We hire out inspection aircraft to firms that look after telecom masts and towers. Hired units are flown by many hands, landed hard and carried about in vans.
We want a battery-powered quadcopter with a stabilised camera.

1. Volume is 100 a year. We aim to pay 5,000 euros each, without camera.
2. It carries our daylight and infrared camera: body 60 mm long, 56 wide and 46 high, lenses 14 mm further forward, 0.25 kg, 12 V at 0.5 A. A 1/4-20 UNC socket lies in its base, 33 mm from the back. Later cameras of that size may weigh 0.38 kg.
3. The camera turns 150 degrees to either side and looks 30 degrees above level. It still looks straight down while the aircraft pitches 30 degrees. Rotor shake must not show in the picture.
4. It hovers for 12 minutes on one battery. Full thrust is at least 1.8 times the weight, for gusts beside a mast.
5. Ready to fly it weighs under 5 kg. It measures at most 1.4 m over the rotors and 0.55 m in height, to suit our racks.
6. It survives a level landing at 1.5 m/s. Standing on flat ground, the camera stays 80 mm clear in any pose.
7. Customers change the battery with gloves on and without tools. Taking it out must cut all power.
8. One technician can replace an arm with its motor, a leg or the whole camera mount with hand tools and no soldering.
9. A stop control on the body cuts every motor, even if the flight electronics have hung.
10. It holds its position when the pilot lets go, and sends live pictures to the ground.
11. It works in light rain.

**Design reasoning**

**What the aircraft must bear**

1. **Mass.** The budget is 4.0 kg, but adding up the pieces gives about 4.4 kg. I size for 4.5 kg, with the 0.38 kg camera.
2. **Landing.** At 1.5 m/s each leg takes 0.5 x 4.5 x 1.5² / 4 = 1.3 J. A leg gives 2.8 N/mm vertically (3EI/L³ / sin² 40°, with E 120 GPa, I 188 mm⁴, L 388 mm). So it sinks 30 mm and pushes with 85 N, and the aircraft slows at 4 x 85 / 4.5 = 75 m/s². The weight itself adds about a seventh, which the margins below cover. This case sizes the frame; thrust is gentler.

**Rotors, arms and flight time**

3. **Four 14 inch propellers on an 860 mm motor diagonal.** Hover needs about 300 W ideally and 550 W at 55% efficiency. A pack of 22.2 V and 8 Ah, used to 80%, then lasts 142 Wh / 550 W = 15 minutes. With 12 inch propellers power rises by a sixth, which leaves about one minute in hand.
4. **Direct-drive 400 KV motors.** Each propeller is rated at 24 N, 7,400 rpm and 21 A. The torque is 21 A x 0.024 N m/A = 0.50 N m, against 0.52 peak. Hover takes 0.23 N m, against 0.36 rated. Two 4 x 11 x 4 bearings carry each shaft.
5. **Rotors under the arms.** Above them, the wake would strike arm and pod, and rain would fall into the motors' cooling holes. Hung below, thrust presses each bell toward its base, so the retaining clip carries no thrust. The cost is blades that turn about 325 mm above the ground.
6. **Fixed arms.** Folding arms would pack smaller, but 1,216 mm over the rotors already fits the rack, and hinges wear loose in hire. Each arm is a 16 x 14 mm carbon tube. At the clamp, 24 N x 258 mm on 166 mm³ gives 37 MPa. Cross pins at both ends keep the motor upright.

**A frame that takes the legs' kick**

7. **Two 1.5 mm plates, 20 mm apart, with an arm block at each corner.** A landing puts 85 N x 335 mm = 28 N m into each block. One 3 mm plate of the same weight would see 28 N m on 36 mm³, nearly 800 MPa. The pair takes it as 1,320 N along each plate, or 43 MPa. Dowels carry that force, because screws in clearance holes would slip.
8. **Aluminium plates.** Carbon would be lighter, but the mass limit doesn't need it and the price is against it.
9. **Fixed legs, screwed into the arm blocks.** Retracting legs would clear the camera's view, but add drives that hirers can break. The 8 x 4 mm carbon legs see 54 N x 388 mm on 47 mm³ = 450 MPa; pultruded tube bears 1,000 or more. The socket's 8.5 mm neck sees about 390 MPa, so it is 7075, which yields at about 500; 6061 would yield at 276.

**Keeping the camera steady and level**

10. **Axis order: pan, roll, tilt.** With roll last, its axis would line up with pan when the camera looks down, and one direction would be lost. Tilt runs from 45 degrees up to 125 down, pan 170 either way, roll 45 either way.
11. **Three equal hollow-shaft motors, 0.10 N m rated, without gears or play.** Each runs on two 10 x 15 x 4 bearings.
   - Tilt: 0.38 kg, 5 mm off balance, needs 0.02 N m.
   - Roll: 0.5 kg, 5 mm off, needs 0.025 N m.
   - Pan: 0.8 kg, 10 mm off, with the aircraft pitched 30 degrees, needs 0.04 N m.

   Stops protect the cables when power is off.
12. **Twelve rubber balls carry the gimbal.** With their upper plate and the heavier camera they bear 0.9 kg: √(20,400 N/m / 0.9 kg) / 2π = 24 Hz, well below the rotors' 80 to 123 Hz.

**Power that a customer can handle**

13. **A battery drawer in the nose.** A strapped pack with a loose plug can be left half connected. Here the plug is fixed to the drawer and parts as it slides out. Guide pins enter before the plug, and a quarter-turn wing locks it.
14. **Stop button on the brow.** It holds on a transistor switch that feeds all seven motors. Pressing it, or breaking its lead, opens the switch without the flight controller. In the air a broken lead would drop the aircraft, so the button must get a second contact and lead, and losing one must only raise an alarm. Two-pole latching buttons commonly need a 16 mm hole and an 18 mm head, while the boss on the brow is flat over 17 mm and its back runs into the crown. So the boss and the nut's room still have to be worked out around a chosen button, and the power board needs a fifth plug and a way to report the loss.
15. **Position and picture.** The satellite receiver and compass stand 50 mm above the frame, away from the battery leads. Command and video have separate radios.

**Cables.** Three phase wires run inside each arm to a plug that passes through the arm block into its speed controller. The leads of roll motor, tilt motor and camera run through the hollow shafts.

**Rain.** The upper shell overlaps the lower by 4 mm, and the louvres slope before a baffle.

**Making, at 100 a year**

- Shells: vacuum-formed ABS, with 2 and 3.5 degrees of draft. Injection moulds would cost too much at this volume, and laid-up glass takes hand hours.
- Grille, brackets, seam rails, belly cover, pod lids, drawer, dock and latch wing: PA12 printed from powder, without tools.
- Frame, deck, receiver and isolator plates, yoke, latch bar and propeller washers: laser-cut 6061. Dowel holes are reamed.
- Battery bay, stays, roll bridge, roll arm and camera cradle: laser-cut, folded 5052, which takes these bends.
- Arm blocks and motor pods: milled 6061.
- Pan hub and stop rings: turned 6061. Leg sockets: turned 7075. Tube plugs: turned acetal.
- Feet: moulded rubber. Power board: four-layer FR4.
- Bought: motors, propellers, tubes, electronics, battery, connectors, damping balls and fasteners.

**Assembly**

1. Fit blocks, power board and speed controllers to the lower plate; add bay, dock and stays.
2. Fit the upper plate with its electronics over the dowels, then tighten the block screws.
3. Screw the frame into the lower shell.
4. Build each arm with its motor, pass its plug through the block, then pin and clamp it.
5. Screw in the legs by their flats.
6. Build and balance the gimbal on the bench; fit it through the belly with four screws and three plugs.
7. Slide in the battery drawer, fit the upper shell with six screws, and the propellers last.

Service reverses the last steps. An arm needs the upper shell off; a leg doesn't.

**Check against the brief**

The model below still lacks the button's second contact and lead, and a stouter neck on the leg sockets, which hold up its release.

1. Price: not costed. Parts and hours at 100 a year must be added up against the 5,000 euros before release. Formed shells, aluminium plates, printed nylon and fixed arms serve it.
2. Camera: its 60 x 56 x 46 mm body, 1/4-20 thread and 0.5 A at 12 V, from a 3 A converter, are met. A 0.38 kg camera slides only 1 to 2 mm before it meets its neighbours, so it can't be balanced fully in roll: 0.13 kg x 12 mm leaves 0.015 N m, which the motor holds.
3. Angles: met, with 170 to the side, 45 up and 35 in hand past straight down, where 150, 30 and 30 are asked. Legs cross the view at four headings. Looking up, blades show except in gaps about 40 degrees wide between rotors. The buyer has yet to say whether that view is enough. Shake: to be tested.
4. Hover: to be tested, estimated at 15 minutes. Thrust: to be tested. By rating the rotors could lift 96 N / 44 N = 2.2 times the weight, but at 84 A, and 3 A more for the electronics leaves the 90 A battery connector little in hand. Overheated, it could burn or cut out in flight, so the flight controller caps the pack's current at 70 A. The rotors' share of 67 A still lifts 96 N x (67 / 84)^(2/3) = 83 N, or 1.9 times the weight. A heating test must show that the connector bears 70 A; the cap can't go below 66 A, as 1.8 times the weight takes the rotors 84 A x (79 / 96)^1.5 = 63 A.
5. Mass: met by tally at about 4.5 kg of the 5 allowed, to be weighed. Size: met, 1,216 mm of 1,400 over the rotors and 456 mm of 550 in height.
6. Landing: to be tested. Landing on two feet first would raise the socket's stress to about 550 MPa and bend it. So its neck must grow: 10.5 mm, on an M12 x 1 thread, would see about 290 MPa, and the arm block's boss has to be worked out around it. Camera clearance: met, about 100 mm against 80.
7. Gloved battery change: to be tested. Power cut: met, as the only battery unplugs with the drawer.
8. Repairs: met, as arm, leg and camera mount come off by screws, threads and plugs alone.
9. Stop: missed, as long as one broken lead can drop the aircraft. Pressed, the button cuts every motor, unless the transistor switch itself fails closed or either of the button's leads is shorted; with the flight controller hung as well, only the drawer is left. Nobody should have to reach for it between turning blades, so after each battery change the flight controller must keep the rotors locked, which is still to be set up, until a press of the button has silenced all four speed controllers and a second press has woken them. Its own 5 V comes from ahead of the stop switch, so it stays awake to see this.
10. Position and picture: to be tested.
11. Rain: to be tested. The hull sheds water but isn't sealed.

design.py (build123d, millimetres) builds the pieces and their assembly, and ends with product, the parts list, where each made piece names the folder of its shop programs. Its other words: bodies: what moves as one, the first standing still; joins: how the copies of a body hold; joints: a tree, each at 0 in the pose drawn; after: joints that move first; holds_by: the pair that keeps a setting, or hand, or load; stops: copies that meet at the end of a range; cables: drawn only; order: each copy with the way it comes from, and how far; show: about six seconds of the product at work; comes_out: pulls right out; bends: pressed aside as the other moves; yearly: how many are made in a year; spec: the ratings, loads, sizes and flows of such a product; drives: what moves each axis; tools: tool points with their payload; balances: it walks, flies, swims or balances. Part 1 of 3:

FILE: design.py
"""Inspection quadcopter with its rotors under the arms and a three-axis camera gimbal."""

import functools
import math

from build123d import *


# Body pieces: x to the nose, y to the side, z up from the plane of the arms. Arm pieces: x outward.
HEIGHT, HEADING = 370, -45  # arms over the floor; the nose lies between two arms
MOTOR_RADIUS = 430
BLADE_ANGLES = (80, 29, -35, 4)
HANDS = (1, -1, 1, -1)  # side of each arm on which the flank lies; 1 also turns clockwise
CLEAR = {2.5: 2.9, 3: 3.4}  # clearance holes
INSERT_D, INSERT_L, INSERT_HOLE = 4, 4, 6  # heat-set insert M3 and the depth of its hole
CLINCH_HOLE, TAPPING_PILOT = 4.2, (2.3, 10)  # clinch nut M3; tapping screw 2.9 x 9.5 in nylon

# Hull
LOWER, UPPER = -1, 1
SKIN = {LOWER: 1, UPPER: 1.15}  # a plug spreads the sheet evenly in the tool; the brackets' slots and the glue take up its scatter
FRONT_SKIN, COVER_SKIN, GLUE_LINE = 2.4, 2, 0.2
DRAFT, OVERRUN = {LOWER: 2, UPPER: 3.5}, {LOWER: 15, UPPER: 18}  # each half tapers from the seam, and is formed so far past it
OUTSET, LAP = {LOWER: 0, UPPER: 2.2}, 4  # the upper shell's edge hangs over the lower one's rim and sheds the rain
CRESCENT = 21  # the crescent walls stand so far beside the arms
RAYS, HULL_SECTIONS = (0, 16, 26, 36, 45), 28
# Before the draft: height, half width over the flanks, then nose and tail: radius on each ray, and reach of the crescent.
HULL_ROWS = [
    (-122, 44, (76, 77, 72, 62, 54, 47), (76, 77, 72, 62, 54, 47)),
    (-119, 53, (88, 90, 87, 76, 66, 60), (90, 92, 89, 77, 66, 60)),
    (-111, 63, (104, 107, 107, 95, 82, 74), (106, 109, 110, 97, 82, 74)),
    (-97, 70, (120, 125, 128, 113, 94, 85), (121, 126, 132, 117, 96, 86)),
    (-81, 75, (132, 137, 144, 126, 106, 97), (136, 142, 152, 136, 110, 98)),
    (-64, 80, (133, 139, 149, 134, 117, 112), (143, 149, 159, 144, 121, 112)),
    (-52, 87, (133, 139, 152, 148, 143, 140), (146, 152, 161, 154, 145, 140)),
    (-42, 94, (133, 140, 156, 164, 167, 164), (148, 154, 164, 167, 168, 164)),
    (-26, 108, (134, 142, 164, 176, 177, 172), (150, 157, 169, 177, 177, 172)),
    (-10, 114, (134, 143, 170, 180, 178, 173), (150, 157, 171, 179, 178, 173)),
    (10, 114, (134, 143, 170, 180, 178, 173), (150, 157, 171, 179, 178, 173)),
    (33, 111, (133, 140, 161, 172, 172, 167), (145, 151, 163, 170, 169, 164)),
    (50, 102, (128, 133, 145, 153, 153, 148), (131, 136, 145, 150, 148, 143)),
    (64, 89, (115, 119, 126, 129, 127, 121), (114, 118, 123, 125, 123, 117)),  # crown
    (75, 75, (100, 103, 105, 103, 98, 92), (97, 99, 101, 100, 97, 91)),
    (82, 59, (82, 83, 81, 77, 73, 68), (80, 81, 80, 77, 73, 68)),
    (86, 41, (61, 61, 58, 53, 49, 42), (59, 59, 57, 53, 49, 42)),
]
BELLY, CROWN = HULL_ROWS[0][0], HULL_ROWS[-1][0]
FAR = 200  # reaches out of the hull
SEAM_DIP_Y, NOSE_X = 72, 90  # the seam dips to the hatch between the cheeks
SEAM_SCREW_X, SEAM_SCREW_Z = (-66, 0, 66), -5
SEAM_TAB, SEAM_RAIL, SEAM_RAIL_Z, GLUE_FLANGE = (9, 106), 111, (-9.5, LAP + 0.5, 11.5), 1.5  # width and inner face; inner face; foot of the tabs, foot and top of the rail
PORT_AT, PORT_D = (-52, 14), 4  # static port of the barometer
OUTLET_AT, OUTLET = (4, 60), (20, 6)  # air outlets low in the flanks
BEAD_AT, BEAD, BEAD_LEAN, BEAD_BLEND = (12, -96), (36, 7, 2), 16, 3  # a bead runs down either flank to the outlet: x and z; length, radius and height
LEG_OPENING, ARM_OPENING, EAR_NOTCH = 17, 22.8, (143.5, 28, 12.8)  # the notch: from, width, height
BELLY_OPENING, COVER_GAP, COVER_HOLE, COVER_POST_AT, COVER_POST_D, COVER_ACCESS = (166, 96, 20), 1, 58, (70, 18), 8, 7  # the whole gimbal comes out here
SHELL_BOSS_AT, SHELL_BOSS, BRACKET_FLANGE, RIM_NOTCH, SHELL_SLOT = (55, 97), (9, 10), (24, 18), (6, 2), 1.6
HATCH_TOP, HATCH_KNEE, HATCH_FOOT, HATCH_HALF, HATCH_FLARE, HATCH_CORNER, HATCH_GAP = -16, -76, -100, 40, 46, 6, 1
GRILLE, GRILLE_Z, GRILLE_X, GRILLE_CORNER, GRILLE_RIM = (54, 24), 23, (127.5, 134.5), 3.5, 3
LOUVRE, LOUVRE_PITCH, LOUVRE_SLOPE, BAFFLE = 2.2, 4.6, 30, (9, 1)  # the baffle: room and wall
BUTTON_AT, BUTTON_BOSS_D, BUTTON_BOSS_DRAFT, BUTTON_BLEND, BUTTON_ROUND = (117, 0, 66), 22, 4, 2, (2.5, 2)  # its edge is rounded outside and inside
BUTTON_D, BUTTON_HOLE, BUTTON_HEAD, BUTTON_DEPTH, BUTTON_KNOB, BUTTON_GRIP = 12, 12.2, (14, 1.5), 18, 9, 0.8  # the sheet thins on top of the boss
GROUND, GROUND_X, GROUND_POST_AT, GROUND_POST, GNSS = (64, 84), 54, (10, 37), 50, (50, 14)  # the compass stands away from the pack's leads

# Centre frame
PLATE, FRAME_GAP = 1.5, 20
FRAME_TOP, FRAME_UNDER = FRAME_GAP / 2 + PLATE, -FRAME_GAP / 2 - PLATE
PLATE_HALF, PLATE_REACH, PLATE_STRIP, PLATE_WINDOW = 54, 130.5, 12, 36
BAY_TAB_X, BAY_TAB_Y = (-70, 0, 70), 46
BAY_SCREWS = [(x, s * BAY_TAB_Y) for x in BAY_TAB_X for s in (1, -1)]
END_SPACERS = [(BAY_TAB_Y, 0), (-BAY_TAB_Y, 0)]
SPACER_D, SIGNAL_HOLE_AT = 6, (44, 16)
GROUND_Z, GROUND_POSTS = FRAME_TOP + GROUND_POST, [(GROUND_X + a * GROUND_POST_AT[0], b * GROUND_POST_AT[1]) for a in (1, -1) for b in (1, -1)]
RADIO, RADIO_SCREW_R = (40, 24, 10), (62, 86)  # radios and speed controllers lie along the arms
RADIO_R = sum(RADIO_SCREW_R) / 2
ESC, ESC_R, ESC_SCREW_R = (32, 24, 12), 68, (57, 74)
MOTOR_PLUG, MOTOR_PLUG_IN, MOTOR_PLUG_GRIP, MOTOR_POLE_R = (9.7, 8, 16), 6, 0.02, 2.6  # MT30 three-pole plug: across, high, long; it passes through the arm
BOARD_SIZE, BOARD_CORNER, BOARD_T, BOARD_LIFT = 80, 18, 1.6, 8
BOARD_Z = -FRAME_GAP / 2 + BOARD_LIFT
BOARD_HOLES = [(32, 0), (0, 32), (0, -32), (-26, -14)]  # it fits one way only
ESC_PAD, BATTERY_PAD, WIRE_HOLES = (38, 5), (-34, 5.7), (4, 2.4)  # plus lies on the left of every arm; holes for 10 and 14 AWG
BOARD_PLUG_X, BOARD_PLUG_Y = 12, BOARD_SIZE / 2 - 1  # four plugs open toward the flanks
DECK, DECK_BALL, AUTOPILOT, AUTOPILOT_PITCH = 68, 27, (44, 38, 14), 30.5
BALL_H, BALL_NECK, BALL_BORE, BALL_HEAD = 12, 6, 3.6, (9, 2.5)  # damping balls
FIRM_BALL, SOFT_BALL = (14, 1.2, 8, 1.2), (16, 0.8, 8, 0.8)  # diameter, wall, seat, floor; the firm ones carry the gimbal, the soft ones the autopilot at 32 Hz, the rotors turn at 80 to 123
DECK_Z = FRAME_TOP + BALL_H

# Rubber grommet 8 x 5
GROMMET_HOLE = 8  # hole in the panel
GROMMET_T = 1.5  # panel thickness
GROMMET_BORE = 5  # bore, for the cable
GROMMET_OD = 11  # flange diameter
GROMMET_F = 1.8  # flange thickness, each side
GROMMET_H = 5.1  # height over all
GROMMET_SKIN = 0  # skin that closes the bore at the outer face, 0 if open

# Arms
ARM_D, ARM_BORE, ARM_START, ARM_LENGTH = 16, 14, 137, 263
BLOCK_X, BARREL_X, BLOCK_END, BLOCK_WEB = 102, 131, 172, 16
BLOCK_SCREW_X, BLOCK_BORE_X, WIRE_WAY = (106, 120), 135, 10.5
DOWEL_X, DOWEL, DOWEL_PRESS, DOWEL_SLIP = (113, 126), (3, 6), 2.98, 3.05  # dowels carry the arm's moment into the plates; each piece's holes are reamed in one set-up, within 0.02 of their places
CROSS_PIN, CROSS_PIN_AT = 3, 6  # a pin through either end of the tube sets the motor upright and keeps the arm in
ARM_SCREW_X, ARM_SCREW_THREAD, ARM_SCREW_HOLE = ARM_START + CROSS_PIN_AT, (2.5, 5), (20.5, 27)  # shoulder screw: thread and length; depth of its two holes
EAR_X, EAR_Y, EAR_H, CLAMP_SCREW_X, CLAMP_SCREW_Y = 144, 22, 12, (151, 165), 14
SLIT, SLIT_SAW_D, SLIT_SAW_AT = 1, 50, (156, 31)
RING_D, RING_L, RING_BORE, RING_EDGE, BORE_LEAD = 22, 8, 16.1, 0.4, 0.4
PLUG_L, PLUG_BORE, PLUG_FLANGE, PLUG_PLAY, PLUG_LEAD = 30, WIRE_WAY, (15.5, 1.5), 0.05, 0.5
POD_D, POD_H, POD_FLOOR, POD_WALL, POD_NECK_X = 48, 21, 3, 2, -26
COLLAR_D, COLLAR_END, COLLAR_BORE_X, COLLAR_WAY = 20, -65, -28, 12
LUG_X, LUG_Z, LUG_R, LUG_W, RIDGE_Z = (-42, -58), 12, 3, 13, 10.5
POD_SAW_D, POD_SAW_AT = 32, (-37, 23)
POD_BLEND, POCKET_BLEND, RIDGE_BLEND, LUG_BLEND = 6.5, 3.5, 5.5, 3.5
LID_SCREW_Y, LID_BOSS_D, LID_T, LID_DOME, LID_LIP, LID_TAPPED = 19, 7, 1.2, 1.2, 1.5, 8
SHAFT_OPENING, LEAD_SLOT, LEAD_SLOT_X = 10, (14, 9), -16
POD_PIN_X = ARM_START + ARM_LENGTH - CROSS_PIN_AT - MOTOR_RADIUS
SPRING_PIN_WALL, SPRING_PIN_SLOT = 0.6, 0.36  # ISO 8752

# Rotor motor 3512 and propeller 14 x 6.5: 24 N at 7400 rpm and 21 A
MOTOR_D, MOTOR_H, MOTOR_BASE, MOTOR_PCD, MOTOR_SHAFT, MOTOR_SEAT = 42, 28, 4, 25, 4, 18
STATOR_D, STATOR_STACK, STATOR_Z, STATOR_TUBE = 35, 12, 7, 14
MOTOR_BEARING, MOTOR_BEARING_Z = (4, 11, 4), (2, 17)  # 694ZZ
PROP_D, PROP_PITCH, PROP_HUB, PROP_SCREW_PITCH = 356, 165, (22, 6), 12
BLADE_ROWS = [(8, 14, 4.6, 0), (22, 19, 4, 18), (48, 37, 3, None), (80, 34, 2.4, None), (125, 27, 1.8, None), (162, 18, 1.2, None), (PROP_D / 2, 7, 0.8, None)]  # radius, chord, thickness, angle at the root
AEROFOIL = ((-0.5, -0.2), (-0.25, 0.5), (0.1, 0.48), (0.5, -0.2), (-0.1, -0.45))  # shares of chord and thickness
PROP_WASHER = (20, 2)

# Legs
LEG_ROOT, LEG_LEAN, LEG_D, LEG_BORE = 137, 40, 8, 4
SOCKET_SEAT, SOCKET_L, SOCKET_D, SOCKET_DEPTH = 38, 40, 16, 32
SOCKET_THREAD, SOCKET_SPIGOT, SOCKET_RELIEF, SOCKET_TAPPED = 10, 14, (8.5, 2), 18  # M10 x 1
BOSS_HALF, BOND_GAP, SOCKET_EDGES = 8.5, 0.1, (0.8, 1)
SOCKET_FLATS = (14, 8)  # for a spanner, outside the hull: across and long
FOOT_D, FOOT_PAST = 26, 5  # the tube ends so far past the ball's centre
FOOT_ALONG = (HEIGHT - FOOT_D / 2) / math.cos(math.radians(LEG_LEAN))
LEG_START = SOCKET_SEAT + SOCKET_L - SOCKET_DEPTH
LEG_LENGTH = FOOT_ALONG + FOOT_PAST - LEG_START

# Battery bay and drawer
BAY_T, BAY_HALF, BAY_FLOOR, BAY_X, BAY_WALL_TOP = 1, 38, -71, (-123, 117), -19
BAY_BEND, BAY_TAB = 1, (18, 53)
FLARE, FLARE_ANGLE, FLARE_CLEAR = (2.5, 5.5), 30, 4  # floor and walls open like a funnel: straight and bent length; they keep clear of the corners
BAY_LIP_X, BAY_LIP, BAY_LIP_Z = (-98, 98), (20, 31), -16.5  # lips that hold the drawer down: length and inner edge
BAY_WINDOW_X, BAY_WINDOW, BAY_WINDOW_Z = (-78, -26, 26, 78), (42, 30), -47
BAY_FLOOR_WINDOWS = ((-42, 0, 42), (32, 56))
STAY_T, STAY_W, STAY_R, STAY_KNEE, STAY_ANGLE, STAY_END = 2, 10, 2, 40, 65, 80  # straps that brace the bay sideways
DRAWER_HALF, DRAWER_WALL, DRAWER_BACK, DRAWER_END, DRAWER_FLOOR = 37.4, 1.5, -108, 3, -68
DRAWER_LEAD, DRAWER_LEAD_L = 3, (12, 6)  # the back tapers so far, over such a length at top and bottom
PACK, PACK_STOP, STRAP_X, STRAP = (174, 65, 48), (2, 14), (-45, 45), (20, 1)
PACK_PAD, PACK_ROOM = (12, 50, 12), 8  # foam in front of the pack takes up 3 mm more or less of its length
CONNECTOR_Z, CONNECTOR_NOSE, CONNECTOR_KEY, CONNECTOR_LEAD, POLE_Y, DATA_POLE_Z = -54, (21, 10), 2.5, 0.8, 5.5, 3  # XT90 (2+2) panel pair
SOCKET_BODY = (CONNECTOR_NOSE[0] + 4, CONNECTOR_NOSE[1] + 4)
PLUG_SCREW_Y, PLUG_IN, SOCKET_SCREW_Y, SOCKET_FLOAT, FLOAT_SHOULDER = 15, 8, 18, 0.8, (4, 6)  # the socket floats on two shoulder screws
DOCK_X, DOCK_TOP, DOCK_SCREW_Z, DOCK_PAD = -112, -36, (-64, -43), (6, 60, 8)  # the pad presses the drawer against its latch
DOCK_SCREW_X = (BAY_X[0] + DOCK_X) / 2
GUIDE_Y, GUIDE_D, GUIDE_HOLE, GUIDE_L, GUIDE_TIP = 29, 7, 7.6, 13, (3, 7)  # pins that find the dock before the plug does, and carry the drawer's back
GUIDE_COLLAR, OVERTRAVEL = 11, 0.5
LATCH_Z, DISH_D, DISH_X, LATCH_BOSS_X, LATCH_SHAFT, LATCH_FLATS = -48, 40, 124, 117, 12, 9
LATCH_PLAY, LATCH_INSERT, LATCH_WASHER, LATCH_STOP = 0.5, (4, 5, 8), (16, 4.3, 1.2), (10, 6)  # insert: thread, outside, length
WING, WING_FLARE, WING_HUB = (26, 4, 10), 12, (18, 2)  # the flare gives the fingers a hold to pull by
FRICTION_CORD, FRICTION_GAP = 3, 2.4  # O-ring of 50 Shore A, squeezed by a fifth
BAR_REACH, BAR_W, BAR_T, BAR_HUB, BAR_PLAY = 29, 12, 3, 20, 0.4
BAR_X = LATCH_BOSS_X - FRICTION_GAP - BAR_T
BAR_SLOT, BAR_RAMP = 30, 1.5  # the slot in the bay's floor is a cam, which draws the drawer in so far

# Isolator and gimbal
POST_AT, POST_L = (75, 28), 28
FIXED_Z = BAY_FLOOR - BAY_T - STAY_T - POST_L  # top of the fixed plate
FLOATING_Z = FIXED_Z + BALL_H  # underside of the floating plate
FIXED_PLATE, FLOATING_PLATE, FIXED_HOLE = (162, 92), (124, 92), 62
BALL_CORNER, BALL_STEP = (54, 38), 16
BALLS = [(a * (BALL_CORNER[0] - dx), b * (BALL_CORNER[1] - dy)) for a in (1, -1) for b in (1, -1) for dx, dy in ((0, 0), (BALL_STEP, 0), (0, BALL_STEP))]
CONTROLLER, CONTROLLER_X, CONTROLLER_PITCH = (32, 28, 11), -40, 20
PORT, PORT_PITCH, PORT_Z = (6, 7.2, 3), 8.5, 8  # JST SH socket in a wall: twice its depth, width, height
SUPPLY_PORT, SUPPLY_PORT_Z = (14, 7.4, 5.8), 6.5  # the gimbal's supply enters by a JST XH socket of two poles, 3 A
CAN_D, CAN_H, CAN_BASE, CAN_PCD, CAN_BORE, CAN_BEARING = 40, 20, 5, 20, 8.5, (10, 15, 4)  # gimbal motor 3506; an SH plug passes its bore
CAN_NOSE = (9.9, 3.6)  # the shaft's end is the pilot of what the bell carries, and keeps the cables off its edge
HUB_D, HUB_L, HUB_BORE, HUB_PILOT, HUB_SPIGOT, HUB_LEAD = 27, 25, 10, 13, (12.8, 1.8), 0.3
HUB_DOWEL_AT, HUB_DOWEL_L, HUB_DOWEL_DEPTH = (CAN_PCD / 2, 0), 6, 4  # clocks the hub to the yoke
BUSH_FLANGE = (12.5, 0.8)  # nylon bush in each hole that the gimbal's cables pass
YOKE_TOP, YOKE, YOKE_T, YOKE_LIP = FLOATING_Z - CAN_H - HUB_L, (74, 124), 2, 1
ROLL_Z, TILT_X = -212, 14  # pan carries roll, and roll carries tilt: the axes stay square when the camera looks down
CHEEK_T, CHEEK_SCREW_X, CHEEK_TAPPED = 5, 30, 8
CHEEK_IN = YOKE[1] / 2 - CHEEK_T
CHEEK_TOP = YOKE_TOP - YOKE_T - ROLL_Z
# Outline and windows of a cheek, from the pan axis at the height of the roll axis.
CHEEK_OUTLINE = [(-YOKE[0] / 2, CHEEK_TOP), (-YOKE[0] / 2, 52), (-11, -6), (0, -14), (20, -18), (36, -16), (29, 22), (YOKE[0] / 2, CHEEK_TOP)]
CHEEK_WINDOWS = [[(-31, 63), (-31, 53), (-15, 20), (-9, 42), (-20, 46), (-20, 63)], [(1, 69), (1, 46), (-4, 43), (-9, 19), (23, 26), (30, 63), (24, 63), (23, 69)], [(17, -12), (29, -10), (23, 19), (15, 15)]]
CHEEK_BOSS_R, BRIDGE_SCREWS = 15, [(-5, 8), (-5, -8)]
FOLD_W, LINK_T, CRADLE_T, CRADLE_R = 28, 3, 2, 2
BRIDGE_BACK, BRIDGE_HALF, BRIDGE_END, BRIDGE_R, BRIDGE_ANGLE = -55, 24, 2, 4, 45  # inner face and half width of its back
ROLL_ARM_X, ROLL_ARM_Y, ROLL_ARM_R = BRIDGE_BACK + CAN_H, 43, 10  # the faces that lie on the roll and the tilt motor
CRADLE_Y, CRADLE_END, CRADLE_CORNER, BALANCE_SLOT = ROLL_ARM_Y - CAN_H, -24, 4, (8, 6.6)
CAMERA, CAMERA_BACK, CAMERA_Y, CAMERA_ROUND, TRIPOD_D = (60, 56, 46), -33, -12, 6, 6.35  # so placed, it balances tilt and roll; 1/4-20 UNC to ISO 1222
LENSES = ((9, 0, 32, 14), (-17, 8, 17, 7))  # daylight and infrared: y, z, diameter, length
CAMERA_SOCKET = (-5, 4)

# Stops keep the unpowered gimbal from winding up its cables; tilt has 35 degrees in hand past straight down
PAN_RANGE, ROLL_RANGE, TILT_RANGE = (-170, 170), (-45, 45), (-45, 125)
STOP_PIN, STOP_PIN_HOLE, STOP_R = 2.5, 2.6, 24.5
PAN_STOP_L, PAN_PIN_L, PAN_PIN_DEPTH, PAN_PIN_Z = 25, 18, 6, 21.5  # a pin in the hub meets a post under the floating plate
STOP_L, STOP_EAR, FINGER_W = 22, 9, 6  # a post on an ear over each other motor meets a link's edge one way, and its finger the other
EDGE_LEAD, FINGER_LEAD = (math.degrees(math.asin((width + SPACER_D) / 2 / STOP_R)) for width in (FOLD_W, FINGER_W))
ROLL_STOP, TILT_STOP = ROLL_RANGE[1] + EDGE_LEAD, 270 - TILT_RANGE[1] - EDGE_LEAD  # angles from y and from x, toward z
ROLL_FINGER, TILT_FINGER = ROLL_STOP + FINGER_LEAD - ROLL_RANGE[0], TILT_STOP - FINGER_LEAD + TILT_RANGE[0]

UP = (Align.CENTER, Align.CENTER, Align.MIN)
DOWN = (Align.CENTER, Align.CENTER, Align.MAX)


def corners(x, y):
    return [(x, y), (-x, y), (-x, -y), (x, -y)]


def polar(radius, count=4, start=45):
    return [(radius * math.cos(a), radius * math.sin(a)) for a in (math.radians(start + 360 * k / count) for k in range(count))]


def facing(point, way):
    return Location(Plane(point, z_dir=way))


def along_leg(distance, across=0):
    """x and z of a point so far down the leg's axis."""
    lean = math.radians(LEG_LEAN)
    return (LEG_ROOT + distance * math.sin(lean) + across * math.cos(lean), -distance * math.cos(lean) + across * math.sin(lean))


def on_leg(distance):
    """A place on the leg's axis, with z toward the foot."""
    return Pos(LEG_ROOT, 0, 0) * Rot(0, 180 - LEG_LEAN, 0) * Pos(0, 0, distance)


CORNERS = [Rot(0, 0, 45 + 90 * k) for k in range(4)]


# ---------------------------------------------------------------- hull

def hull_row(z, half):
    """The row at any height, on a curve that rounds off the corners between the listed rows."""
    z = half * max(half * z, 0)
    flat = [(height, flank, *nose, *tail) for height, flank, nose, tail in HULL_ROWS]
    middles = [[(u + v) / 2 for u, v in zip(a, b)] for a, b in zip(flat, flat[1:])]
    knots = [flat[0], *middles[1:-1], flat[-1]]
    k = max([0] + [k for k, knot in enumerate(knots[:-1]) if knot[0] <= z])
    start, corner, end = knots[k], flat[k + 1], knots[k + 1]
    rate, bow = corner[0] - start[0], start[0] - 2 * corner[0] + end[0]
    t = (z - start[0]) / (rate + math.sqrt(rate ** 2 + bow * (z - start[0])))
    row = [(1 - t) ** 2 * a + 2 * t * (1 - t) * b + t * t * c for a, b, c in zip(start, corner, end)]
    return row[1], row[2:8], row[8:]


def lobe(radii):
    return [Vector(r, 0).rotate(Axis.Z, a) for r, a in zip(radii, RAYS)] + [Vector(radii[-1], CRESCENT).rotate(Axis.Z, 45)]


STEP = 0.2  # over which the skin's slope is taken


def inset(z, half, wall, growth=0):
    """How far draft and wall draw the outline in; the wall is measured square to the skin."""
    return half * z * math.tan(math.radians(DRAFT[half])) - OUTSET[half] + wall * math.hypot(1, growth / STEP)


def flank_at(z, half, wall=0):
    below, flank, above = (hull_row(z + k * STEP / 2, half)[0] for k in (-1, 0, 1))
    return flank - inset(z, half, wall, above - below)


def hull_section(z, half, wall=0):
    """The level outline at z."""
    below, row, above = (hull_row(z + k * STEP / 2, half) for k in (-1, 0, 1))
    flank, beside, ends = flank_at(z, half, wall), CRESCENT - inset(z, half, wall), []
    for column, sign in ((1, 1), (2, -1)):
        points, low, high = (lobe(r[column]) for r in (row, below, above))
        side = []
        for i, point in enumerate(points[:-1]):
            way = points[i + 1] - points[i - 1] if i else Vector(0, 1)
            out = Vector(way.Y, -way.X).normalized()
            side.append(point - out * inset(z, half, wall, (high[i] - low[i]).dot(out)))
        side.append(Vector(row[column][-1] - inset(z, half, wall, above[column][-1] - below[column][-1]), beside).rotate(Axis.Z, 45))
        side.append(Vector(flank - beside * math.sqrt(2), flank))
        ends.append([Vector(sign * p.X, -sign * p.Y, z) for p in side[:0:-1]] + [Vector(sign * p.X, sign * p.Y, z) for p in side])
    edges = []
    for end, other in (ends, ends[::-1]):
        round_end = Edge.make_spline(end[1:-1], parameters=list(range(len(end) - 2)))
        edges += [Edge.make_line(*end[:2]), round_end, Edge.make_line(*end[-2:]), Edge.make_line(end[-1], other[0])]
    return Wire(edges)


@functools.cache
def hull(half, wall=0):
    """The outer shape of one half of the body, or with a wall the room inside it. The sections crowd toward belly and crown."""
    pole = (BELLY if half == LOWER else CROWN) - half * wall
    shares = [k / (HULL_SECTIONS - 1) for k in range(HULL_SECTIONS)]
    return Solid.make_loft([hull_section(pole - (pole + half * OVERRUN[half]) * (t - 0.8 * math.sin(math.pi * t) / math.pi), half, wall) for t in shares])


def tub(wall=0):
    """The lower half, with the beads of its flanks."""
    (x, z), (length, radius, height) = BEAD_AT, BEAD
    slope = (flank_at(z + 1, LOWER) - flank_at(z - 1, LOWER)) / 2
    skin = Plane((x, flank_at(z, LOWER), z), x_dir=(0, slope, 1), z_dir=(0, 1, -slope))
    core = Plane(skin.location * Rot(0, 0, -BEAD_LEAN) * Pos(0, 0, height - radius))
    with BuildPart() as shape:
        with BuildSketch(core):
            Ellipse(length / 2 - wall, radius - wall)
            split(bisect_by=Plane.XZ)
        revolve(axis=Axis(core.origin, core.x_dir))
        mirror(about=Plane.XZ)
        add(hull(LOWER, wall))
        fillet(shape.edges(Select.NEW), BEAD_BLEND + wall)
    return shape.part


def canopy(wall=0):
    """The upper half, with the boss of the stop button."""
    with BuildPart() as shape:
        with BuildSketch(Plane.XY.offset(BUTTON_AT[2] - min(wall, BUTTON_GRIP))):
            with Locations(BUTTON_AT[:2]):
                Circle(BUTTON_BOSS_D / 2 - wall)
        extrude(amount=-30, taper=-BUTTON_BOSS_DRAFT)
        fillet(shape.edges().sort_by(Axis.Z)[-1], BUTTON_ROUND[bool(wall)])
        add(hull(UPPER, wall))
        fillet(shape.edges(Select.NEW), BUTTON_BLEND + wall)
    return shape.part


def above_seam(gap):
    with BuildPart() as space:
        with Locations((0, 0, gap)):
            Box(2 * FAR, 2 * FAR, FAR, align=UP)
        with BuildSketch(Plane.YZ.offset(NOSE_X)):
            Polygon((-SEAM_DIP_Y, gap), (-HATCH_HALF, HATCH_TOP + gap), (HATCH_HALF, HATCH_TOP + gap), (SEAM_DIP_Y, gap), align=None)
        extrude(amount=FAR - NOSE_X)
    return space.part


def hatch_outline(gap, top):
    with BuildSketch() as outline:
        side = [(HATCH_FLARE - gap, HATCH_FOOT + gap), (HATCH_HALF - gap, HATCH_KNEE), (HATCH_HALF - gap, top)]
        Polygon(*side, *[(-y, z) for y, z in side[::-1]], align=None)
        fillet(outline.vertices().group_by(Axis.Y)[0], HATCH_CORNER - gap)
    return outline.sketch


def hatch_space(gap, top):
    return extrude(Plane.YZ.offset(NOSE_X) * hatch_outline(gap, top), amount=FAR - NOSE_X, dir=(1, 0, 0))


def arm_openings(half):
    """Room for each arm's stop ring and clamp ear, open to the shell's edge."""
    with BuildPart() as space:
        for corner, hand in zip(CORNERS, HANDS):
            with Locations(corner * facing((BLOCK_END - 6, 0, 0), (1, 0, 0))):
                Cylinder(ARM_OPENING / 2, 30, align=UP)
            with Locations(corner * Pos(BLOCK_END + 9, 0, -half * LAP)):
                Box(30, ARM_OPENING, 2 * LAP)
            with Locations(corner * Pos(EAR_NOTCH[0], hand * EAR_NOTCH[1] / 2, 0)):
                Box(45, *EAR_NOTCH[1:], align=(Align.MIN, Align.CENTER, Align.CENTER))
    return space.part


def belly_space(gap):
    length, width, corner = BELLY_OPENING
    return extrude(Plane.XY.offset(FIXED_Z - PLATE) * RectangleRounded(length - 2 * gap, width - 2 * gap, corner - gap), amount=-FAR)


def flank_sketch(half, wall, bottom, top, inner):
    """In y and z: from an inner face out to the inside of the flank."""
    heights = [bottom + (top - bottom) * k / 6 for k in range(7)]
    outer = [(flank_at(z, half, wall), z) for z in heights]
    with BuildSketch() as section:
        with BuildLine():
            Spline(*outer)
            Polyline(outer[-1], (inner, top), (inner, bottom), outer[0])
        make_face()
    return section.sketch


SEAM_SEAT = Location(Plane((0, flank_at(SEAM_SCREW_Z, LOWER), SEAM_SCREW_Z), x_dir=(1, 0, 0), z_dir=(0, 2, flank_at(SEAM_SCREW_Z - 1, LOWER) - flank_at(SEAM_SCREW_Z + 1, LOWER))))
SEAM_INSERT = SEAM_SEAT * Pos(0, 0, -SKIN[LOWER] - GLUE_LINE - 0.1)
SEAM_RAILS = [Rot(0, 0, turn) for turn in (0, 180)]
SEAM_TABS = [rail * Pos(x, 0, 0) for rail in SEAM_RAILS for x in SEAM_SCREW_X]
BRACKETS = [Rot(0, 0, turn) * Pos(s * SHELL_BOSS_AT[0], 0, 0) for turn in (0, 180) for s in (1, -1)]


def make_lower_shell():
    outside, inside, hatch, belly, arms = tub(), tub(SKIN[LOWER]), hatch_space(0, LAP), belly_space(0), arm_openings(LOWER)
    with BuildPart() as shell:
        add(outside)
        add(above_seam(LAP), mode=Mode.SUBTRACT)
        add(inside, mode=Mode.SUBTRACT)
        add([hatch, belly, arms], mode=Mode.SUBTRACT)
        with Locations(*[place * Pos(0, flank_at(0, LOWER), LAP) for place in BRACKETS]):
            Box(RIM_NOTCH[0], 10, RIM_NOTCH[1], align=DOWN, mode=Mode.SUBTRACT)
        with Locations(*[corner * on_leg(SOCKET_SEAT - 4) for corner in CORNERS]):
            Cylinder(LEG_OPENING / 2, SOCKET_L, align=UP, mode=Mode.SUBTRACT)
        with BuildSketch():
            with Locations(OUTLET_AT, (OUTLET_AT[0], -OUTLET_AT[1])):
                SlotOverall(*OUTLET)
        extrude(amount=-FAR, mode=Mode.SUBTRACT)
        with Locations(*[place * SEAM_SEAT for place in SEAM_TABS]):
            Cylinder(CLEAR[3] / 2, 8, mode=Mode.SUBTRACT)
    return shell.part


def make_upper_shell():
    outside, inside = canopy(), canopy(SKIN[UPPER])
    with BuildPart() as shell:
        add(outside)
        add(above_seam(0), mode=Mode.INTERSECT)
        add(inside, mode=Mode.SUBTRACT)
        add(arm_openings(UPPER), mode=Mode.SUBTRACT)
        with BuildSketch(Plane.YZ.offset(GRILLE_X[0] - 4)):
            with Locations((0, GRILLE_Z)):
                RectangleRounded(*GRILLE, GRILLE_CORNER)
        extrude(amount=30, mode=Mode.SUBTRACT)
        with Locations(BUTTON_AT):
            Cylinder(BUTTON_HOLE / 2, 10, mode=Mode.SUBTRACT)
        with Locations(facing((PORT_AT[0], 0, PORT_AT[1]), (0, -1, 0))):
            Cylinder(PORT_D / 2, FAR, align=UP, mode=Mode.SUBTRACT)
    return shell.part


def make_belly_cover():
    """It stays on the gimbal."""
    outline = belly_space(COVER_GAP)
    with BuildPart() as room:
        add(hull(LOWER, COVER_SKIN))
        with Locations(*corners(*COVER_POST_AT)):
            Cylinder(COVER_POST_D / 2, FAR, align=DOWN, mode=Mode.SUBTRACT)
    with BuildPart() as cover:
        add(hull(LOWER))
        add(outline, mode=Mode.INTERSECT)
        add(room.part, mode=Mode.SUBTRACT)
        with BuildSketch():
            Circle(COVER_HOLE / 2)
            with Locations(*corners(*POST_AT)):
                Circle(COVER_ACCESS / 2)
        extrude(amount=-FAR, mode=Mode.SUBTRACT)
        with Locations(*[(x, y, FIXED_Z - PLATE) for x, y in corners(*COVER_POST_AT)]):
            Cylinder(TAPPING_PILOT[0] / 2, TAPPING_PILOT[1], align=DOWN, mode=Mode.SUBTRACT)
    return cover.part


def make_shell_bracket():
    """Hooked in a notch of the lower shell's rim and glued there."""
    wall, (width, height), (notch, depth) = SKIN[LOWER] + GLUE_LINE, BRACKET_FLANGE, RIM_NOTCH
    room, behind = (flank_sketch(LOWER, deep, FRAME_UNDER - height, FRAME_UNDER, 80) for deep in (wall, wall + GLUE_FLANGE))
    inner = flank_at(FRAME_UNDER, LOWER, wall + GLUE_FLANGE)
    stem, hook = flank_sketch(LOWER, wall, FRAME_UNDER, LAP - depth, inner), flank_sketch(LOWER, 0, LAP - depth, LAP, inner)
    with BuildPart() as bracket:
        with BuildSketch(Plane.XY.offset(FRAME_UNDER)):
            with Locations((0, SHELL_BOSS_AT[1] + 12)):
                SlotCenterToCenter(24, SHELL_BOSS[0], rotation=90)
        extrude(amount=-SHELL_BOSS[1])
        extrude(Plane.YZ * room, amount=width, both=True, mode=Mode.INTERSECT)
        extrude(Plane.YZ * (room - behind), amount=width / 2, both=True)
        extrude(Plane.YZ * (stem + hook), amount=notch / 2 - 0.1, both=True)
        with Locations((0, SHELL_BOSS_AT[1], FRAME_UNDER)):
            Cylinder(INSERT_D / 2, INSERT_HOLE, align=DOWN, mode=Mode.SUBTRACT)
    return bracket.part


def make_seam_rail():
    """Its three tabs take the seam screws. It is screwed to the lower shell when the upper one is glued onto it, so that the holes agree.."""
    (width, inner), (bottom, foot, top) = SEAM_TAB, SEAM_RAIL_Z
    tongue = flank_sketch(LOWER, SKIN[LOWER] + GLUE_LINE, bottom, foot, inner)
    strip = flank_sketch(UPPER, SKIN[UPPER] + GLUE_LINE, foot, top, SEAM_RAIL)
    with BuildPart() as rail:
        extrude(Plane.YZ * strip, amount=SEAM_SCREW_X[-1] + width / 2, both=True)
        with BuildSketch(*[Plane.YZ.offset(x) for x in SEAM_SCREW_X]):
            add(tongue)
            Polygon((inner, foot), (SEAM_RAIL, foot), (SEAM_RAIL, top), align=None)
        extrude(amount=width / 2, both=True)
        with Locations(*[Pos(x, 0, 0) * SEAM_SEAT for x in SEAM_SCREW_X]):
            Cylinder(INSERT_D / 2, 12, align=DOWN, mode=Mode.SUBTRACT)
    return rail.part


def make_grille():
    width, height, (room, wall) = GRILLE[0] - 0.6, GRILLE[1] - 0.6, BAFFLE
    with BuildPart() as grille:
        with BuildSketch(Plane.YZ.offset(GRILLE_X[0])):
            with Locations((0, GRILLE_Z)):
                RectangleRounded(GRILLE[0] + 2 * GRILLE_RIM, GRILLE[1] + 2 * GRILLE_RIM, GRILLE_CORNER + GRILLE_RIM)
        extrude(amount=20)
        add(hull(UPPER, SKIN[UPPER] + GLUE_LINE), mode=Mode.INTERSECT)  # rim that is glued behind the skin
        with BuildSketch(Plane.YZ.offset(GRILLE_X[0])):
            with Locations((0, GRILLE_Z)):
                RectangleRounded(width, height, GRILLE_CORNER - 0.3)
        extrude(amount=GRILLE_X[1] - GRILLE_X[0])
        with BuildSketch(Plane.XZ):
            with Locations((sum(GRILLE_X) / 2, GRILLE_Z)):
                with GridLocations(0, LOUVRE_PITCH, 1, 4):
                    Rectangle(12, LOUVRE, rotation=-LOUVRE_SLOPE)  # no drop flies straight through
        extrude(amount=width / 2 - 2.5, both=True, mode=Mode.SUBTRACT)
        with Locations((GRILLE_X[0], 0, GRILLE_Z + height / 2)):
            Box(room + wall, width, height, align=(Align.MAX, Align.CENTER, Align.MAX))  # the baffle turns the air down, and drains along the nose
        with Locations((GRILLE_X[0], 0, GRILLE_Z + height / 2 - wall)):
            Box(room, width - 2 * wall, height, align=(Align.MAX, Align.CENTER, Align.MAX), mode=Mode.SUBTRACT)
    return grille.part


# ---------------------------------------------------------------- frame

DOWELS = [p for r in DOWEL_X for p in polar(r)]


def frame_outline(shell_tabs):
    """A square with a strip toward each arm, and shoulders for the spacers."""
    def beside(reach, side):
        return tuple(Vector(reach, side * PLATE_STRIP).rotate(Axis.Z, 45))[:2]

    shoulder, (x, y) = BAY_TAB_X[-1] + 7, SHELL_BOSS_AT
    quarter = [(PLATE_HALF, 22), (shoulder, BAY_TAB_Y - 6), (shoulder, shoulder - PLATE_STRIP * math.sqrt(2)), beside(PLATE_REACH, -1), beside(PLATE_REACH, 1)]
    quarter += [beside(116, 1), (x + 3, y + 8), (x - 8, y + 2), beside(90, 1)] * shell_tabs
    quarter.append((PLATE_HALF - PLATE_STRIP * math.sqrt(2), PLATE_HALF))
    half = quarter + [(-u, v) for u, v in quarter[::-1]]
    with BuildSketch() as outline:
        Polygon(*half, *[(-u, -v) for u, v in half], align=None)
        fillet(outline.vertices(), 4)
        Circle(PLATE_WINDOW / 2, mode=Mode.SUBTRACT)
        with Locations(*BAY_SCREWS, *END_SPACERS, *[p for r in BLOCK_SCREW_X for p in polar(r)]):
            Circle(CLEAR[3] / 2, mode=Mode.SUBTRACT)
        with Locations(*DOWELS):
            Circle(DOWEL_SLIP / 2, mode=Mode.SUBTRACT)
    return outline.sketch


def make_lower_plate():
    outline = frame_outline(True)
    with BuildPart() as plate:
        extrude(outline, amount=PLATE)
        with Locations(*BOARD_HOLES):
            Hole(CLEAR[3] / 2)
        with Locations(*[p for r in ESC_SCREW_R for p in polar(r)]):
            Hole(CLINCH_HOLE / 2)
        with PolarLocations(ESC_PAD[0], 4, 45):
            Hole(9)
        with BuildSketch():
            with Locations(*corners(*SHELL_BOSS_AT)):
                SlotCenterToCenter(SHELL_SLOT, CLEAR[3], rotation=90)  # takes up the scatter of the shell's wall
        extrude(amount=PLATE, mode=Mode.SUBTRACT)
    return plate.part


def make_upper_plate():
    outline = frame_outline(False)
    with BuildPart() as plate:
        extrude(outline, amount=PLATE)
        with Locations(*[p for r in RADIO_SCREW_R for p in polar(r)[1:3]], *GROUND_POSTS):
            Hole(CLEAR[3] / 2)
        with PolarLocations(RADIO_R, 4, 45):
            Hole(6)  # saves weight, and lets air through
        with Locations(*corners(DECK_BALL, DECK_BALL)):
            Hole(BALL_NECK / 2)
        with Locations(*corners(*SIGNAL_HOLE_AT)):
            Hole(GROMMET_HOLE / 2)
    return plate.part


def make_deck():
    with BuildPart() as deck:
        with BuildSketch():
            RectangleRounded(DECK, DECK, 7)
            Circle(12, mode=Mode.SUBTRACT)
        extrude(amount=PLATE)
        with Locations(*corners(DECK_BALL, DECK_BALL)):
            Hole(BALL_NECK / 2)
        with Locations(*corners(AUTOPILOT_PITCH / 2, AUTOPILOT_PITCH / 2)):
            Hole(CLEAR[3] / 2)
    return deck.part


def make_ground_plane():
    with BuildPart() as plane:
        with BuildSketch():
            RectangleRounded(*GROUND, 12)
        extrude(amount=PLATE)
        with Locations(*corners(*GROUND_POST_AT), *GNSS_HOLES):
            Hole(CLEAR[3] / 2)
    return plane.part


def make_power_board():
    with BuildPart() as board:
        with BuildSketch() as outline:
            Rectangle(BOARD_SIZE, BOARD_SIZE)
            chamfer(outline.vertices(), BOARD_CORNER)
        extrude(amount=BOARD_T)
        with Locations(*BOARD_HOLES):
            Hole(1.6)
        with Locations(BATTERY_PAD, (BATTERY_PAD[0], -BATTERY_PAD[1])):
            Hole(WIRE_HOLES[0] / 2)
        with Locations(*[corner * Pos(ESC_PAD[0], side * ESC_PAD[1]) for corner in CORNERS for side in (1, -1)]):
            Hole(WIRE_HOLES[1] / 2)
    return board.part


# ---------------------------------------------------------------- arms and legs

def block_outline():
    """An arm block from the side, with the boss of the leg."""
    half = FRAME_GAP / 2
    outer, inner = along_leg(SOCKET_SEAT, BOSS_HALF), along_leg(SOCKET_SEAT, -BOSS_HALF)
    root = (inner[0] + (inner[1] + half) * math.tan(math.radians(LEG_LEAN)), -half)
    with BuildSketch() as outline:
        Polygon((BLOCK_X, half), (BLOCK_X, -half), root, inner, outer, (BLOCK_END, -half - 4), (BLOCK_END, half), align=None)
        fillet(outline.vertices().sort_by_distance(root)[0], POD_BLEND)
    return outline.sketch


def make_left_block():
    outline = block_outline()
    with BuildPart() as block:
        extrude(Plane.XZ * outline, amount=BLOCK_WEB / 2, both=True)
        with Locations((BLOCK_END, 0, 0)):
            Box(BLOCK_END - BARREL_X, FRAME_GAP, FRAME_GAP, align=(Align.MAX, Align.CENTER, Align.CENTER))
            Box(BLOCK_END - EAR_X, EAR_Y, EAR_H, align=(Align.MAX, Align.MIN, Align.CENTER))
        with Locations(facing((BLOCK_END, 0, 0), (1, 0, 0))):
            Cylinder(ARM_D / 2, BLOCK_END - BLOCK_BORE_X, align=DOWN, mode=Mode.SUBTRACT)
            Cylinder(WIRE_WAY / 2, BLOCK_END - BLOCK_X, align=DOWN, mode=Mode.SUBTRACT)
            Cone(ARM_D / 2, ARM_D / 2 + BORE_LEAD, BORE_LEAD, align=DOWN, mode=Mode.SUBTRACT)
        with BuildSketch():
            with Locations((SLIT_SAW_AT[0] + SLIT_SAW_D / 2, SLIT_SAW_AT[1])):
                SlotCenterToCenter(SLIT_SAW_D, SLIT_SAW_D)  # the slit runs out with the saw
        extrude(amount=SLIT / 2, both=True, mode=Mode.SUBTRACT)
        with Locations(*[(x, 0) for x in BLOCK_SCREW_X], *[(x, CLAMP_SCREW_Y) for x in CLAMP_SCREW_X]):
            Cylinder(3 / 2, FRAME_GAP, mode=Mode.SUBTRACT)  # M3
        with Locations(*[(x, CLAMP_SCREW_Y) for x in CLAMP_SCREW_X]):
            Cylinder(CLEAR[3] / 2, EAR_H, align=UP, mode=Mode.SUBTRACT)
        with Locations(*[(x, 0) for x in DOWEL_X]):
            Cylinder(DOWEL_PRESS / 2, FRAME_GAP, mode=Mode.SUBTRACT)
        with Locations((ARM_SCREW_X, 0, FRAME_GAP / 2)):
            Cylinder(CROSS_PIN / 2, ARM_SCREW_HOLE[0], align=DOWN, mode=Mode.SUBTRACT)
            Cylinder(ARM_SCREW_THREAD[0] / 2, ARM_SCREW_HOLE[1], align=DOWN, mode=Mode.SUBTRACT)  # M2.5
        with Locations(on_leg(SOCKET_SEAT)):
            Cylinder(SOCKET_THREAD / 2, SOCKET_TAPPED, align=DOWN, mode=Mode.SUBTRACT)
    return block.part


def make_right_block():
    left = make_left_block()
    with BuildPart() as block:
        add(left)
        mirror(about=Plane.XZ, mode=Mode.REPLACE)
    return block.part


def pod_outline():
    with BuildSketch() as outline:
        Circle(POD_D / 2)
        Rectangle(-COLLAR_END, POD_H, align=(Align.MAX, Align.CENTER))
        fillet([v for v in outline.vertices() if COLLAR_END < v.X < 0], POD_BLEND)
    return outline.sketch


def pod_pocket():
    with BuildSketch() as pocket:
        Circle(POD_D / 2 - POD_WALL)
        with Locations((0, LID_SCREW_Y + 4), (0, -LID_SCREW_Y - 4)):
            SlotCenterToCenter(8, LID_BOSS_D, rotation=90, mode=Mode.SUBTRACT)
        offset(amount=-POCKET_BLEND)
        offset(amount=POCKET_BLEND)  # the cutter rounds the corners beside the bosses
    return pocket.sketch


def collar_section():
    """The collar with the ridge of its lugs."""
    with BuildSketch() as section:
        Circle(COLLAR_D / 2)
        Rectangle(LUG_W, LUG_Z + LUG_R, align=(Align.CENTER, Align.MIN))
        fillet([v for v in section.vertices() if 1 < v.Y < COLLAR_D / 2], RIDGE_BLEND)
    return section.sketch


def lug_outline():
    """The ridge from the side, cut down between and beside its two lugs."""
    with BuildSketch() as outline:
        with Locations((COLLAR_END - 10, RIDGE_Z)):
            Rectangle(POD_D - COLLAR_END, POD_H + 2, align=(Align.MIN, Align.MAX))
        with Locations(*[(x, LUG_Z) for x in LUG_X]):
            Circle(LUG_R)
        fillet([v for v in outline.vertices() if abs(v.Y - RIDGE_Z) < 0.01 and COLLAR_END < v.X < 0], LUG_BLEND)
    return outline.sketch


def make_pod():
    outline, pocket, section, lugs = pod_outline(), pod_pocket(), collar_section(), lug_outline()
    with BuildPart() as pod:
        extrude(outline, amount=POD_H / 2, both=True)
        split(bisect_by=Plane.YZ.offset(POD_NECK_X))
        extrude(Plane.YZ.offset(COLLAR_END) * section, amount=POD_NECK_X - COLLAR_END)
        extrude(Plane.XZ * lugs, amount=POD_D, both=True, mode=Mode.INTERSECT)
        extrude(Plane.XY.offset(POD_FLOOR - POD_H / 2) * pocket, amount=POD_H, mode=Mode.SUBTRACT)
        with Locations(facing((COLLAR_END, 0, 0), (-1, 0, 0))):
            Cylinder(ARM_D / 2, COLLAR_BORE_X - COLLAR_END, align=DOWN, mode=Mode.SUBTRACT)
            Cylinder(COLLAR_WAY / 2, -COLLAR_END - 15, align=DOWN, mode=Mode.SUBTRACT)
            Cone(ARM_D / 2, ARM_D / 2 + BORE_LEAD, BORE_LEAD, align=DOWN, mode=Mode.SUBTRACT)
        with BuildSketch(Plane.XZ):
            with Locations((POD_SAW_AT[0] - POD_SAW_D, POD_SAW_AT[1])):
                SlotCenterToCenter(2 * POD_SAW_D, POD_SAW_D)
        extrude(amount=SLIT / 2, both=True, mode=Mode.SUBTRACT)
        with Locations(*[facing((x, 0, LUG_Z), (0, 1, 0)) for x in LUG_X]):
            Cylinder(2.5 / 2, LUG_W + 2, mode=Mode.SUBTRACT)  # M2.5
            Cylinder(CLEAR[2.5] / 2, LUG_W, align=UP, mode=Mode.SUBTRACT)
        with Locations(facing((POD_PIN_X, 0, 0), (0, 1, 0))):
            Cylinder(CROSS_PIN / 2, POD_D, mode=Mode.SUBTRACT)
        with BuildSketch(Plane.XY.offset(-POD_H / 2)):
            Circle(SHAFT_OPENING / 2)
            with Locations(*polar(MOTOR_PCD / 2)):
                Circle(CLEAR[3] / 2)
            with Locations((LEAD_SLOT_X, 0)):
                SlotOverall(*LEAD_SLOT, rotation=90)
        extrude(amount=POD_FLOOR, mode=Mode.SUBTRACT)
        with Locations((0, LID_SCREW_Y, POD_H / 2), (0, -LID_SCREW_Y, POD_H / 2)):
            Cylinder(2.5 / 2, LID_TAPPED, align=DOWN, mode=Mode.SUBTRACT)  # M2.5
    return pod.part


def make_pod_lid():
    rim, lip = POD_D / 2, POD_D / 2 - POD_WALL - 0.3
    with BuildPart() as lid:
        with BuildSketch(Plane.XZ):
            with BuildLine():
                Polyline((0, LID_T + LID_DOME), (0, LID_DOME - 0.2), (lip - 6, 0), (lip - 1.2, 0), (lip - 1.2, -LID_LIP), (lip - 0.4, -LID_LIP), (lip, 0.4 - LID_LIP), (lip, 0), (rim, 0), (rim, LID_T - 0.4), (rim - 0.4, LID_T), (lip - 5.5, LID_T))
                TangentArc((0, LID_T + LID_DOME), (lip - 5.5, LID_T), tangent=(1, 0))
            make_face()
        revolve(axis=Axis.Z)
        with Locations((0, LID_SCREW_Y), (0, -LID_SCREW_Y)):
            Box(LID_BOSS_D + 2 * POCKET_BLEND + 2, 8, LID_LIP, align=DOWN, mode=Mode.SUBTRACT)
            Hole(CLEAR[2.5] / 2)
    return lid.part


def make_stop_ring():
    with BuildPart() as ring:
        Cylinder(RING_D / 2, RING_L, align=UP)
        Hole(RING_BORE / 2)
        chamfer(ring.edges().filter_by(GeomType.CIRCLE), RING_EDGE)
    return ring.part

def make_tube_plug():
    """Keeps the clamp from crushing the tube, and the wires off the carbon edge. Its flange is captive behind the tube's end."""
    with BuildPart() as plug:
        Cylinder((ARM_BORE - PLUG_PLAY) / 2, PLUG_L, align=UP)
        chamfer(plug.edges().sort_by(Axis.Z)[-1], PLUG_LEAD)
        Cylinder(PLUG_FLANGE[0] / 2, PLUG_FLANGE[1], align=DOWN)
        Hole(PLUG_BORE / 2)
        with Locations(facing((0, 0, CROSS_PIN_AT), (1, 0, 0))):
            Cylinder(CLEAR[3] / 2, 2 * ARM_D, mode=Mode.SUBTRACT)
    return plug.part


def make_leg_socket():
    with BuildPart() as socket:
        Cylinder(SOCKET_D / 2, SOCKET_L, align=UP)
        chamfer(socket.edges().sort_by(Axis.Z)[-1], SOCKET_EDGES[1])
        Cylinder(SOCKET_RELIEF[0] / 2, SOCKET_RELIEF[1], align=DOWN)
        with Locations((0, 0, -SOCKET_RELIEF[1])):
            Cylinder(SOCKET_THREAD / 2, SOCKET_SPIGOT - SOCKET_RELIEF[1], align=DOWN)
        chamfer(socket.edges().sort_by(Axis.Z)[0], SOCKET_EDGES[0])
        with Locations((0, 0, SOCKET_L)):
            CounterSinkHole((LEG_D + BOND_GAP) / 2, LEG_D / 2 + 0.5, SOCKET_DEPTH, 90)
        with Locations((0, 0, SOCKET_L)):
            with GridLocations(0, SOCKET_FLATS[0] + SOCKET_D, 1, 2):
                Box(SOCKET_D, SOCKET_D, SOCKET_FLATS[1], align=DOWN, mode=Mode.SUBTRACT)
    return socket.part


def make_foot():
    with BuildPart() as foot:
        Sphere(FOOT_D / 2)
        with Locations((0, 0, -FOOT_PAST)):
            Cylinder((LEG_D + BOND_GAP) / 2, FOOT_D, align=UP, mode=Mode.SUBTRACT)
    return foot.part


def make_prop_washer():
    with BuildPart() as washer:
        Cylinder(PROP_WASHER[0] / 2, PROP_WASHER[1], align=UP)
        with Locations(*polar(PROP_SCREW_PITCH / 2, 2, 0)):
            Hole(3.2 / 2)
    return washer.part


# ---------------------------------------------------------------- battery bay, drawer and latch

DOCK_SCREWS = [facing((DOCK_SCREW_X, side * BAY_HALF, z), (0, side, 0)) for side in (1, -1) for z in DOCK_SCREW_Z]


def flare_section():
    """Along the drawer's way from the end of the bay, with the inner face on the first axis."""
    (straight, bent), slope = FLARE, Vector(1, 0).rotate(Axis.Z, -FLARE_ANGLE)
    inner, outer = Vector(straight, 0), Vector(straight - BAY_T * math.tan(math.radians(FLARE_ANGLE / 2)), -BAY_T)
    tip = inner + slope * bent
    with BuildSketch() as section:
        Polygon((0, 0), (0, -BAY_T), outer, tip + slope.rotate(Axis.Z, -90) * BAY_T, tip, inner, align=None)
        for point, radius in ((inner, BAY_BEND + BAY_T), (outer, BAY_BEND)):
            fillet(section.vertices().sort_by_distance(point)[0], radius)
    return section.sketch


def make_bay():
    under, outer, (tab, tab_edge) = BAY_FLOOR - BAY_T, BAY_HALF + BAY_T, BAY_TAB
    start, outside, flare = BAY_X[0], BAY_BEND + BAY_T, flare_section()
    with BuildPart() as bay:
        with BuildSketch(Plane.YZ.offset(start)) as channel:
            side = [(outer, under), (outer, FRAME_UNDER - BAY_T), (tab_edge, FRAME_UNDER - BAY_T), (tab_edge, FRAME_UNDER), (BAY_HALF, FRAME_UNDER), (BAY_HALF, BAY_FLOOR)]
            Polygon(*side, *[(-y, z) for y, z in side[::-1]], align=None)
            for k, radius in ((0, outside), (1, BAY_BEND), (4, outside), (5, BAY_BEND)):
                fillet([channel.vertices().sort_by_distance((s * side[k][0], side[k][1]))[0] for s in (1, -1)], radius)
        extrude(amount=BAY_X[1] - start)
        with BuildSketch(Plane.XZ):
            with Locations((0, BAY_WALL_TOP)):
                Rectangle(2 * FAR, 20, align=(Align.CENTER, Align.MIN))
            with Locations(*[(x, BAY_WALL_TOP) for x in BAY_TAB_X]):
                Rectangle(tab, 40, mode=Mode.SUBTRACT)
            with Locations(*[(x, BAY_WINDOW_Z) for x in BAY_WINDOW_X]):
                RectangleRounded(*BAY_WINDOW, 6)
        extrude(amount=FAR, both=True, mode=Mode.SUBTRACT)
        for x in BAY_LIP_X:
            with BuildSketch(Plane.YZ.offset(x)) as lip:
                bend = [(outer, BAY_LIP_Z + BAY_T), (BAY_HALF, BAY_LIP_Z)]
                Polygon((outer, BAY_WALL_TOP), bend[0], (BAY_LIP[1], BAY_LIP_Z + BAY_T), (BAY_LIP[1], BAY_LIP_Z), bend[1], (BAY_HALF, BAY_WALL_TOP), align=None)
                for point, radius in zip(bend, (outside, BAY_BEND)):
                    fillet(lip.vertices().sort_by_distance(point)[0], radius)
                mirror(about=Plane.YZ)
            extrude(amount=BAY_LIP[0] / 2, both=True)
        extrude(Plane.XZ * Pos(BAY_X[1], BAY_FLOOR) * flare, amount=BAY_HALF - FLARE_CLEAR, both=True)
        with BuildSketch(Plane.XY.offset(BAY_FLOOR + FLARE_CLEAR)):
            with Locations((BAY_X[1], -BAY_HALF)):
                add(flare)
            mirror(about=Plane.XZ)
        extrude(amount=BAY_WALL_TOP - BAY_FLOOR - FLARE_CLEAR, dir=(0, 0, 1))
        extrude(Plane.XY.offset(under) * bay_floor_holes(), amount=BAY_T, mode=Mode.SUBTRACT)
        with Locations(*[place * Pos(0, 0, BAY_T) for place in DOCK_SCREWS]):
            Hole(CLEAR[3] / 2, 2 * BAY_T)
        with Locations(*[(x, y, FRAME_UNDER) for x, y in BAY_SCREWS]):
            Hole(CLEAR[3] / 2, 2 * BAY_T)
    return bay.part


def bay_floor_holes():
    back, front, start = BAR_X - OVERTRAVEL - 2 * BAR_PLAY, BAR_X + BAR_T, -BAR_W / 2 - 1
    with BuildSketch() as holes:
        with Locations(*[(x, 0) for x in BAY_FLOOR_WINDOWS[0]]):
            RectangleRounded(*BAY_FLOOR_WINDOWS[1], 6)
        with Locations(*corners(*POST_AT)):
            Circle(3 / 2)  # clinch studs M3
        Polygon((back, start), (front, start), (front, BAR_W / 2), (front + BAR_RAMP, start + BAR_SLOT), (back, start + BAR_SLOT), align=None)
    return holes.sketch


def make_bay_stay():
    """It runs under the bay on two of the studs, and up to an arm block on either side."""
    under, lean = BAY_FLOOR - BAY_T, math.radians(STAY_ANGLE)
    top = [(STAY_KNEE, under), (STAY_KNEE + (FRAME_UNDER - under) / math.tan(lean), FRAME_UNDER)]
    bottom = [(y + STAY_T * math.tan(lean / 2), z - STAY_T) for y, z in top]
    with BuildPart() as stay:
        with BuildSketch(Plane.YZ) as section:
            side = [*bottom, (STAY_END, FRAME_UNDER - STAY_T), (STAY_END, FRAME_UNDER), *top[::-1]]
            Polygon(*side, *[(-y, z) for y, z in side[::-1]], align=None)
            for (y, z), radius in zip(top + bottom, (STAY_R, STAY_R + STAY_T, STAY_R + STAY_T, STAY_R)):
                fillet([section.vertices().sort_by_distance((s * y, z))[0] for s in (1, -1)], radius)
        extrude(amount=STAY_W / 2, both=True)
        with Locations(*[(0, s * y) for y in POST_AT for s in (1, -1)]):
            Hole(CLEAR[3] / 2)
    return stay.part


def make_dock():
    """It closes the back of the bay, takes the drawer's guide pins, and carries the socket."""
    with BuildPart() as dock:
        with BuildSketch(Plane.YZ.offset(BAY_X[0])) as outline:
            with Locations((0, BAY_FLOOR)):
                Rectangle(2 * BAY_HALF, DOCK_TOP - BAY_FLOOR, align=(Align.CENTER, Align.MIN))
            chamfer(outline.vertices(), 1.5)
            with Locations((0, CONNECTOR_Z)):
                RectangleRounded(*[size + 2 * SOCKET_FLOAT for size in SOCKET_BODY], 1, mode=Mode.SUBTRACT)
            with Locations((SOCKET_SCREW_Y, CONNECTOR_Z), (-SOCKET_SCREW_Y, CONNECTOR_Z)):
                Circle(INSERT_D / 2, mode=Mode.SUBTRACT)
        extrude(amount=DOCK_X - BAY_X[0])
        with Locations(*[facing((DOCK_X, side * GUIDE_Y, CONNECTOR_Z), (1, 0, 0)) for side in (1, -1)]):
            CounterSinkHole(GUIDE_HOLE / 2, GUIDE_HOLE / 2 + 0.6, counter_sink_angle=90)
        with Locations(*DOCK_SCREWS):
            Cylinder(TAPPING_PILOT[0] / 2, TAPPING_PILOT[1], align=DOWN, mode=Mode.SUBTRACT)
    return dock.part
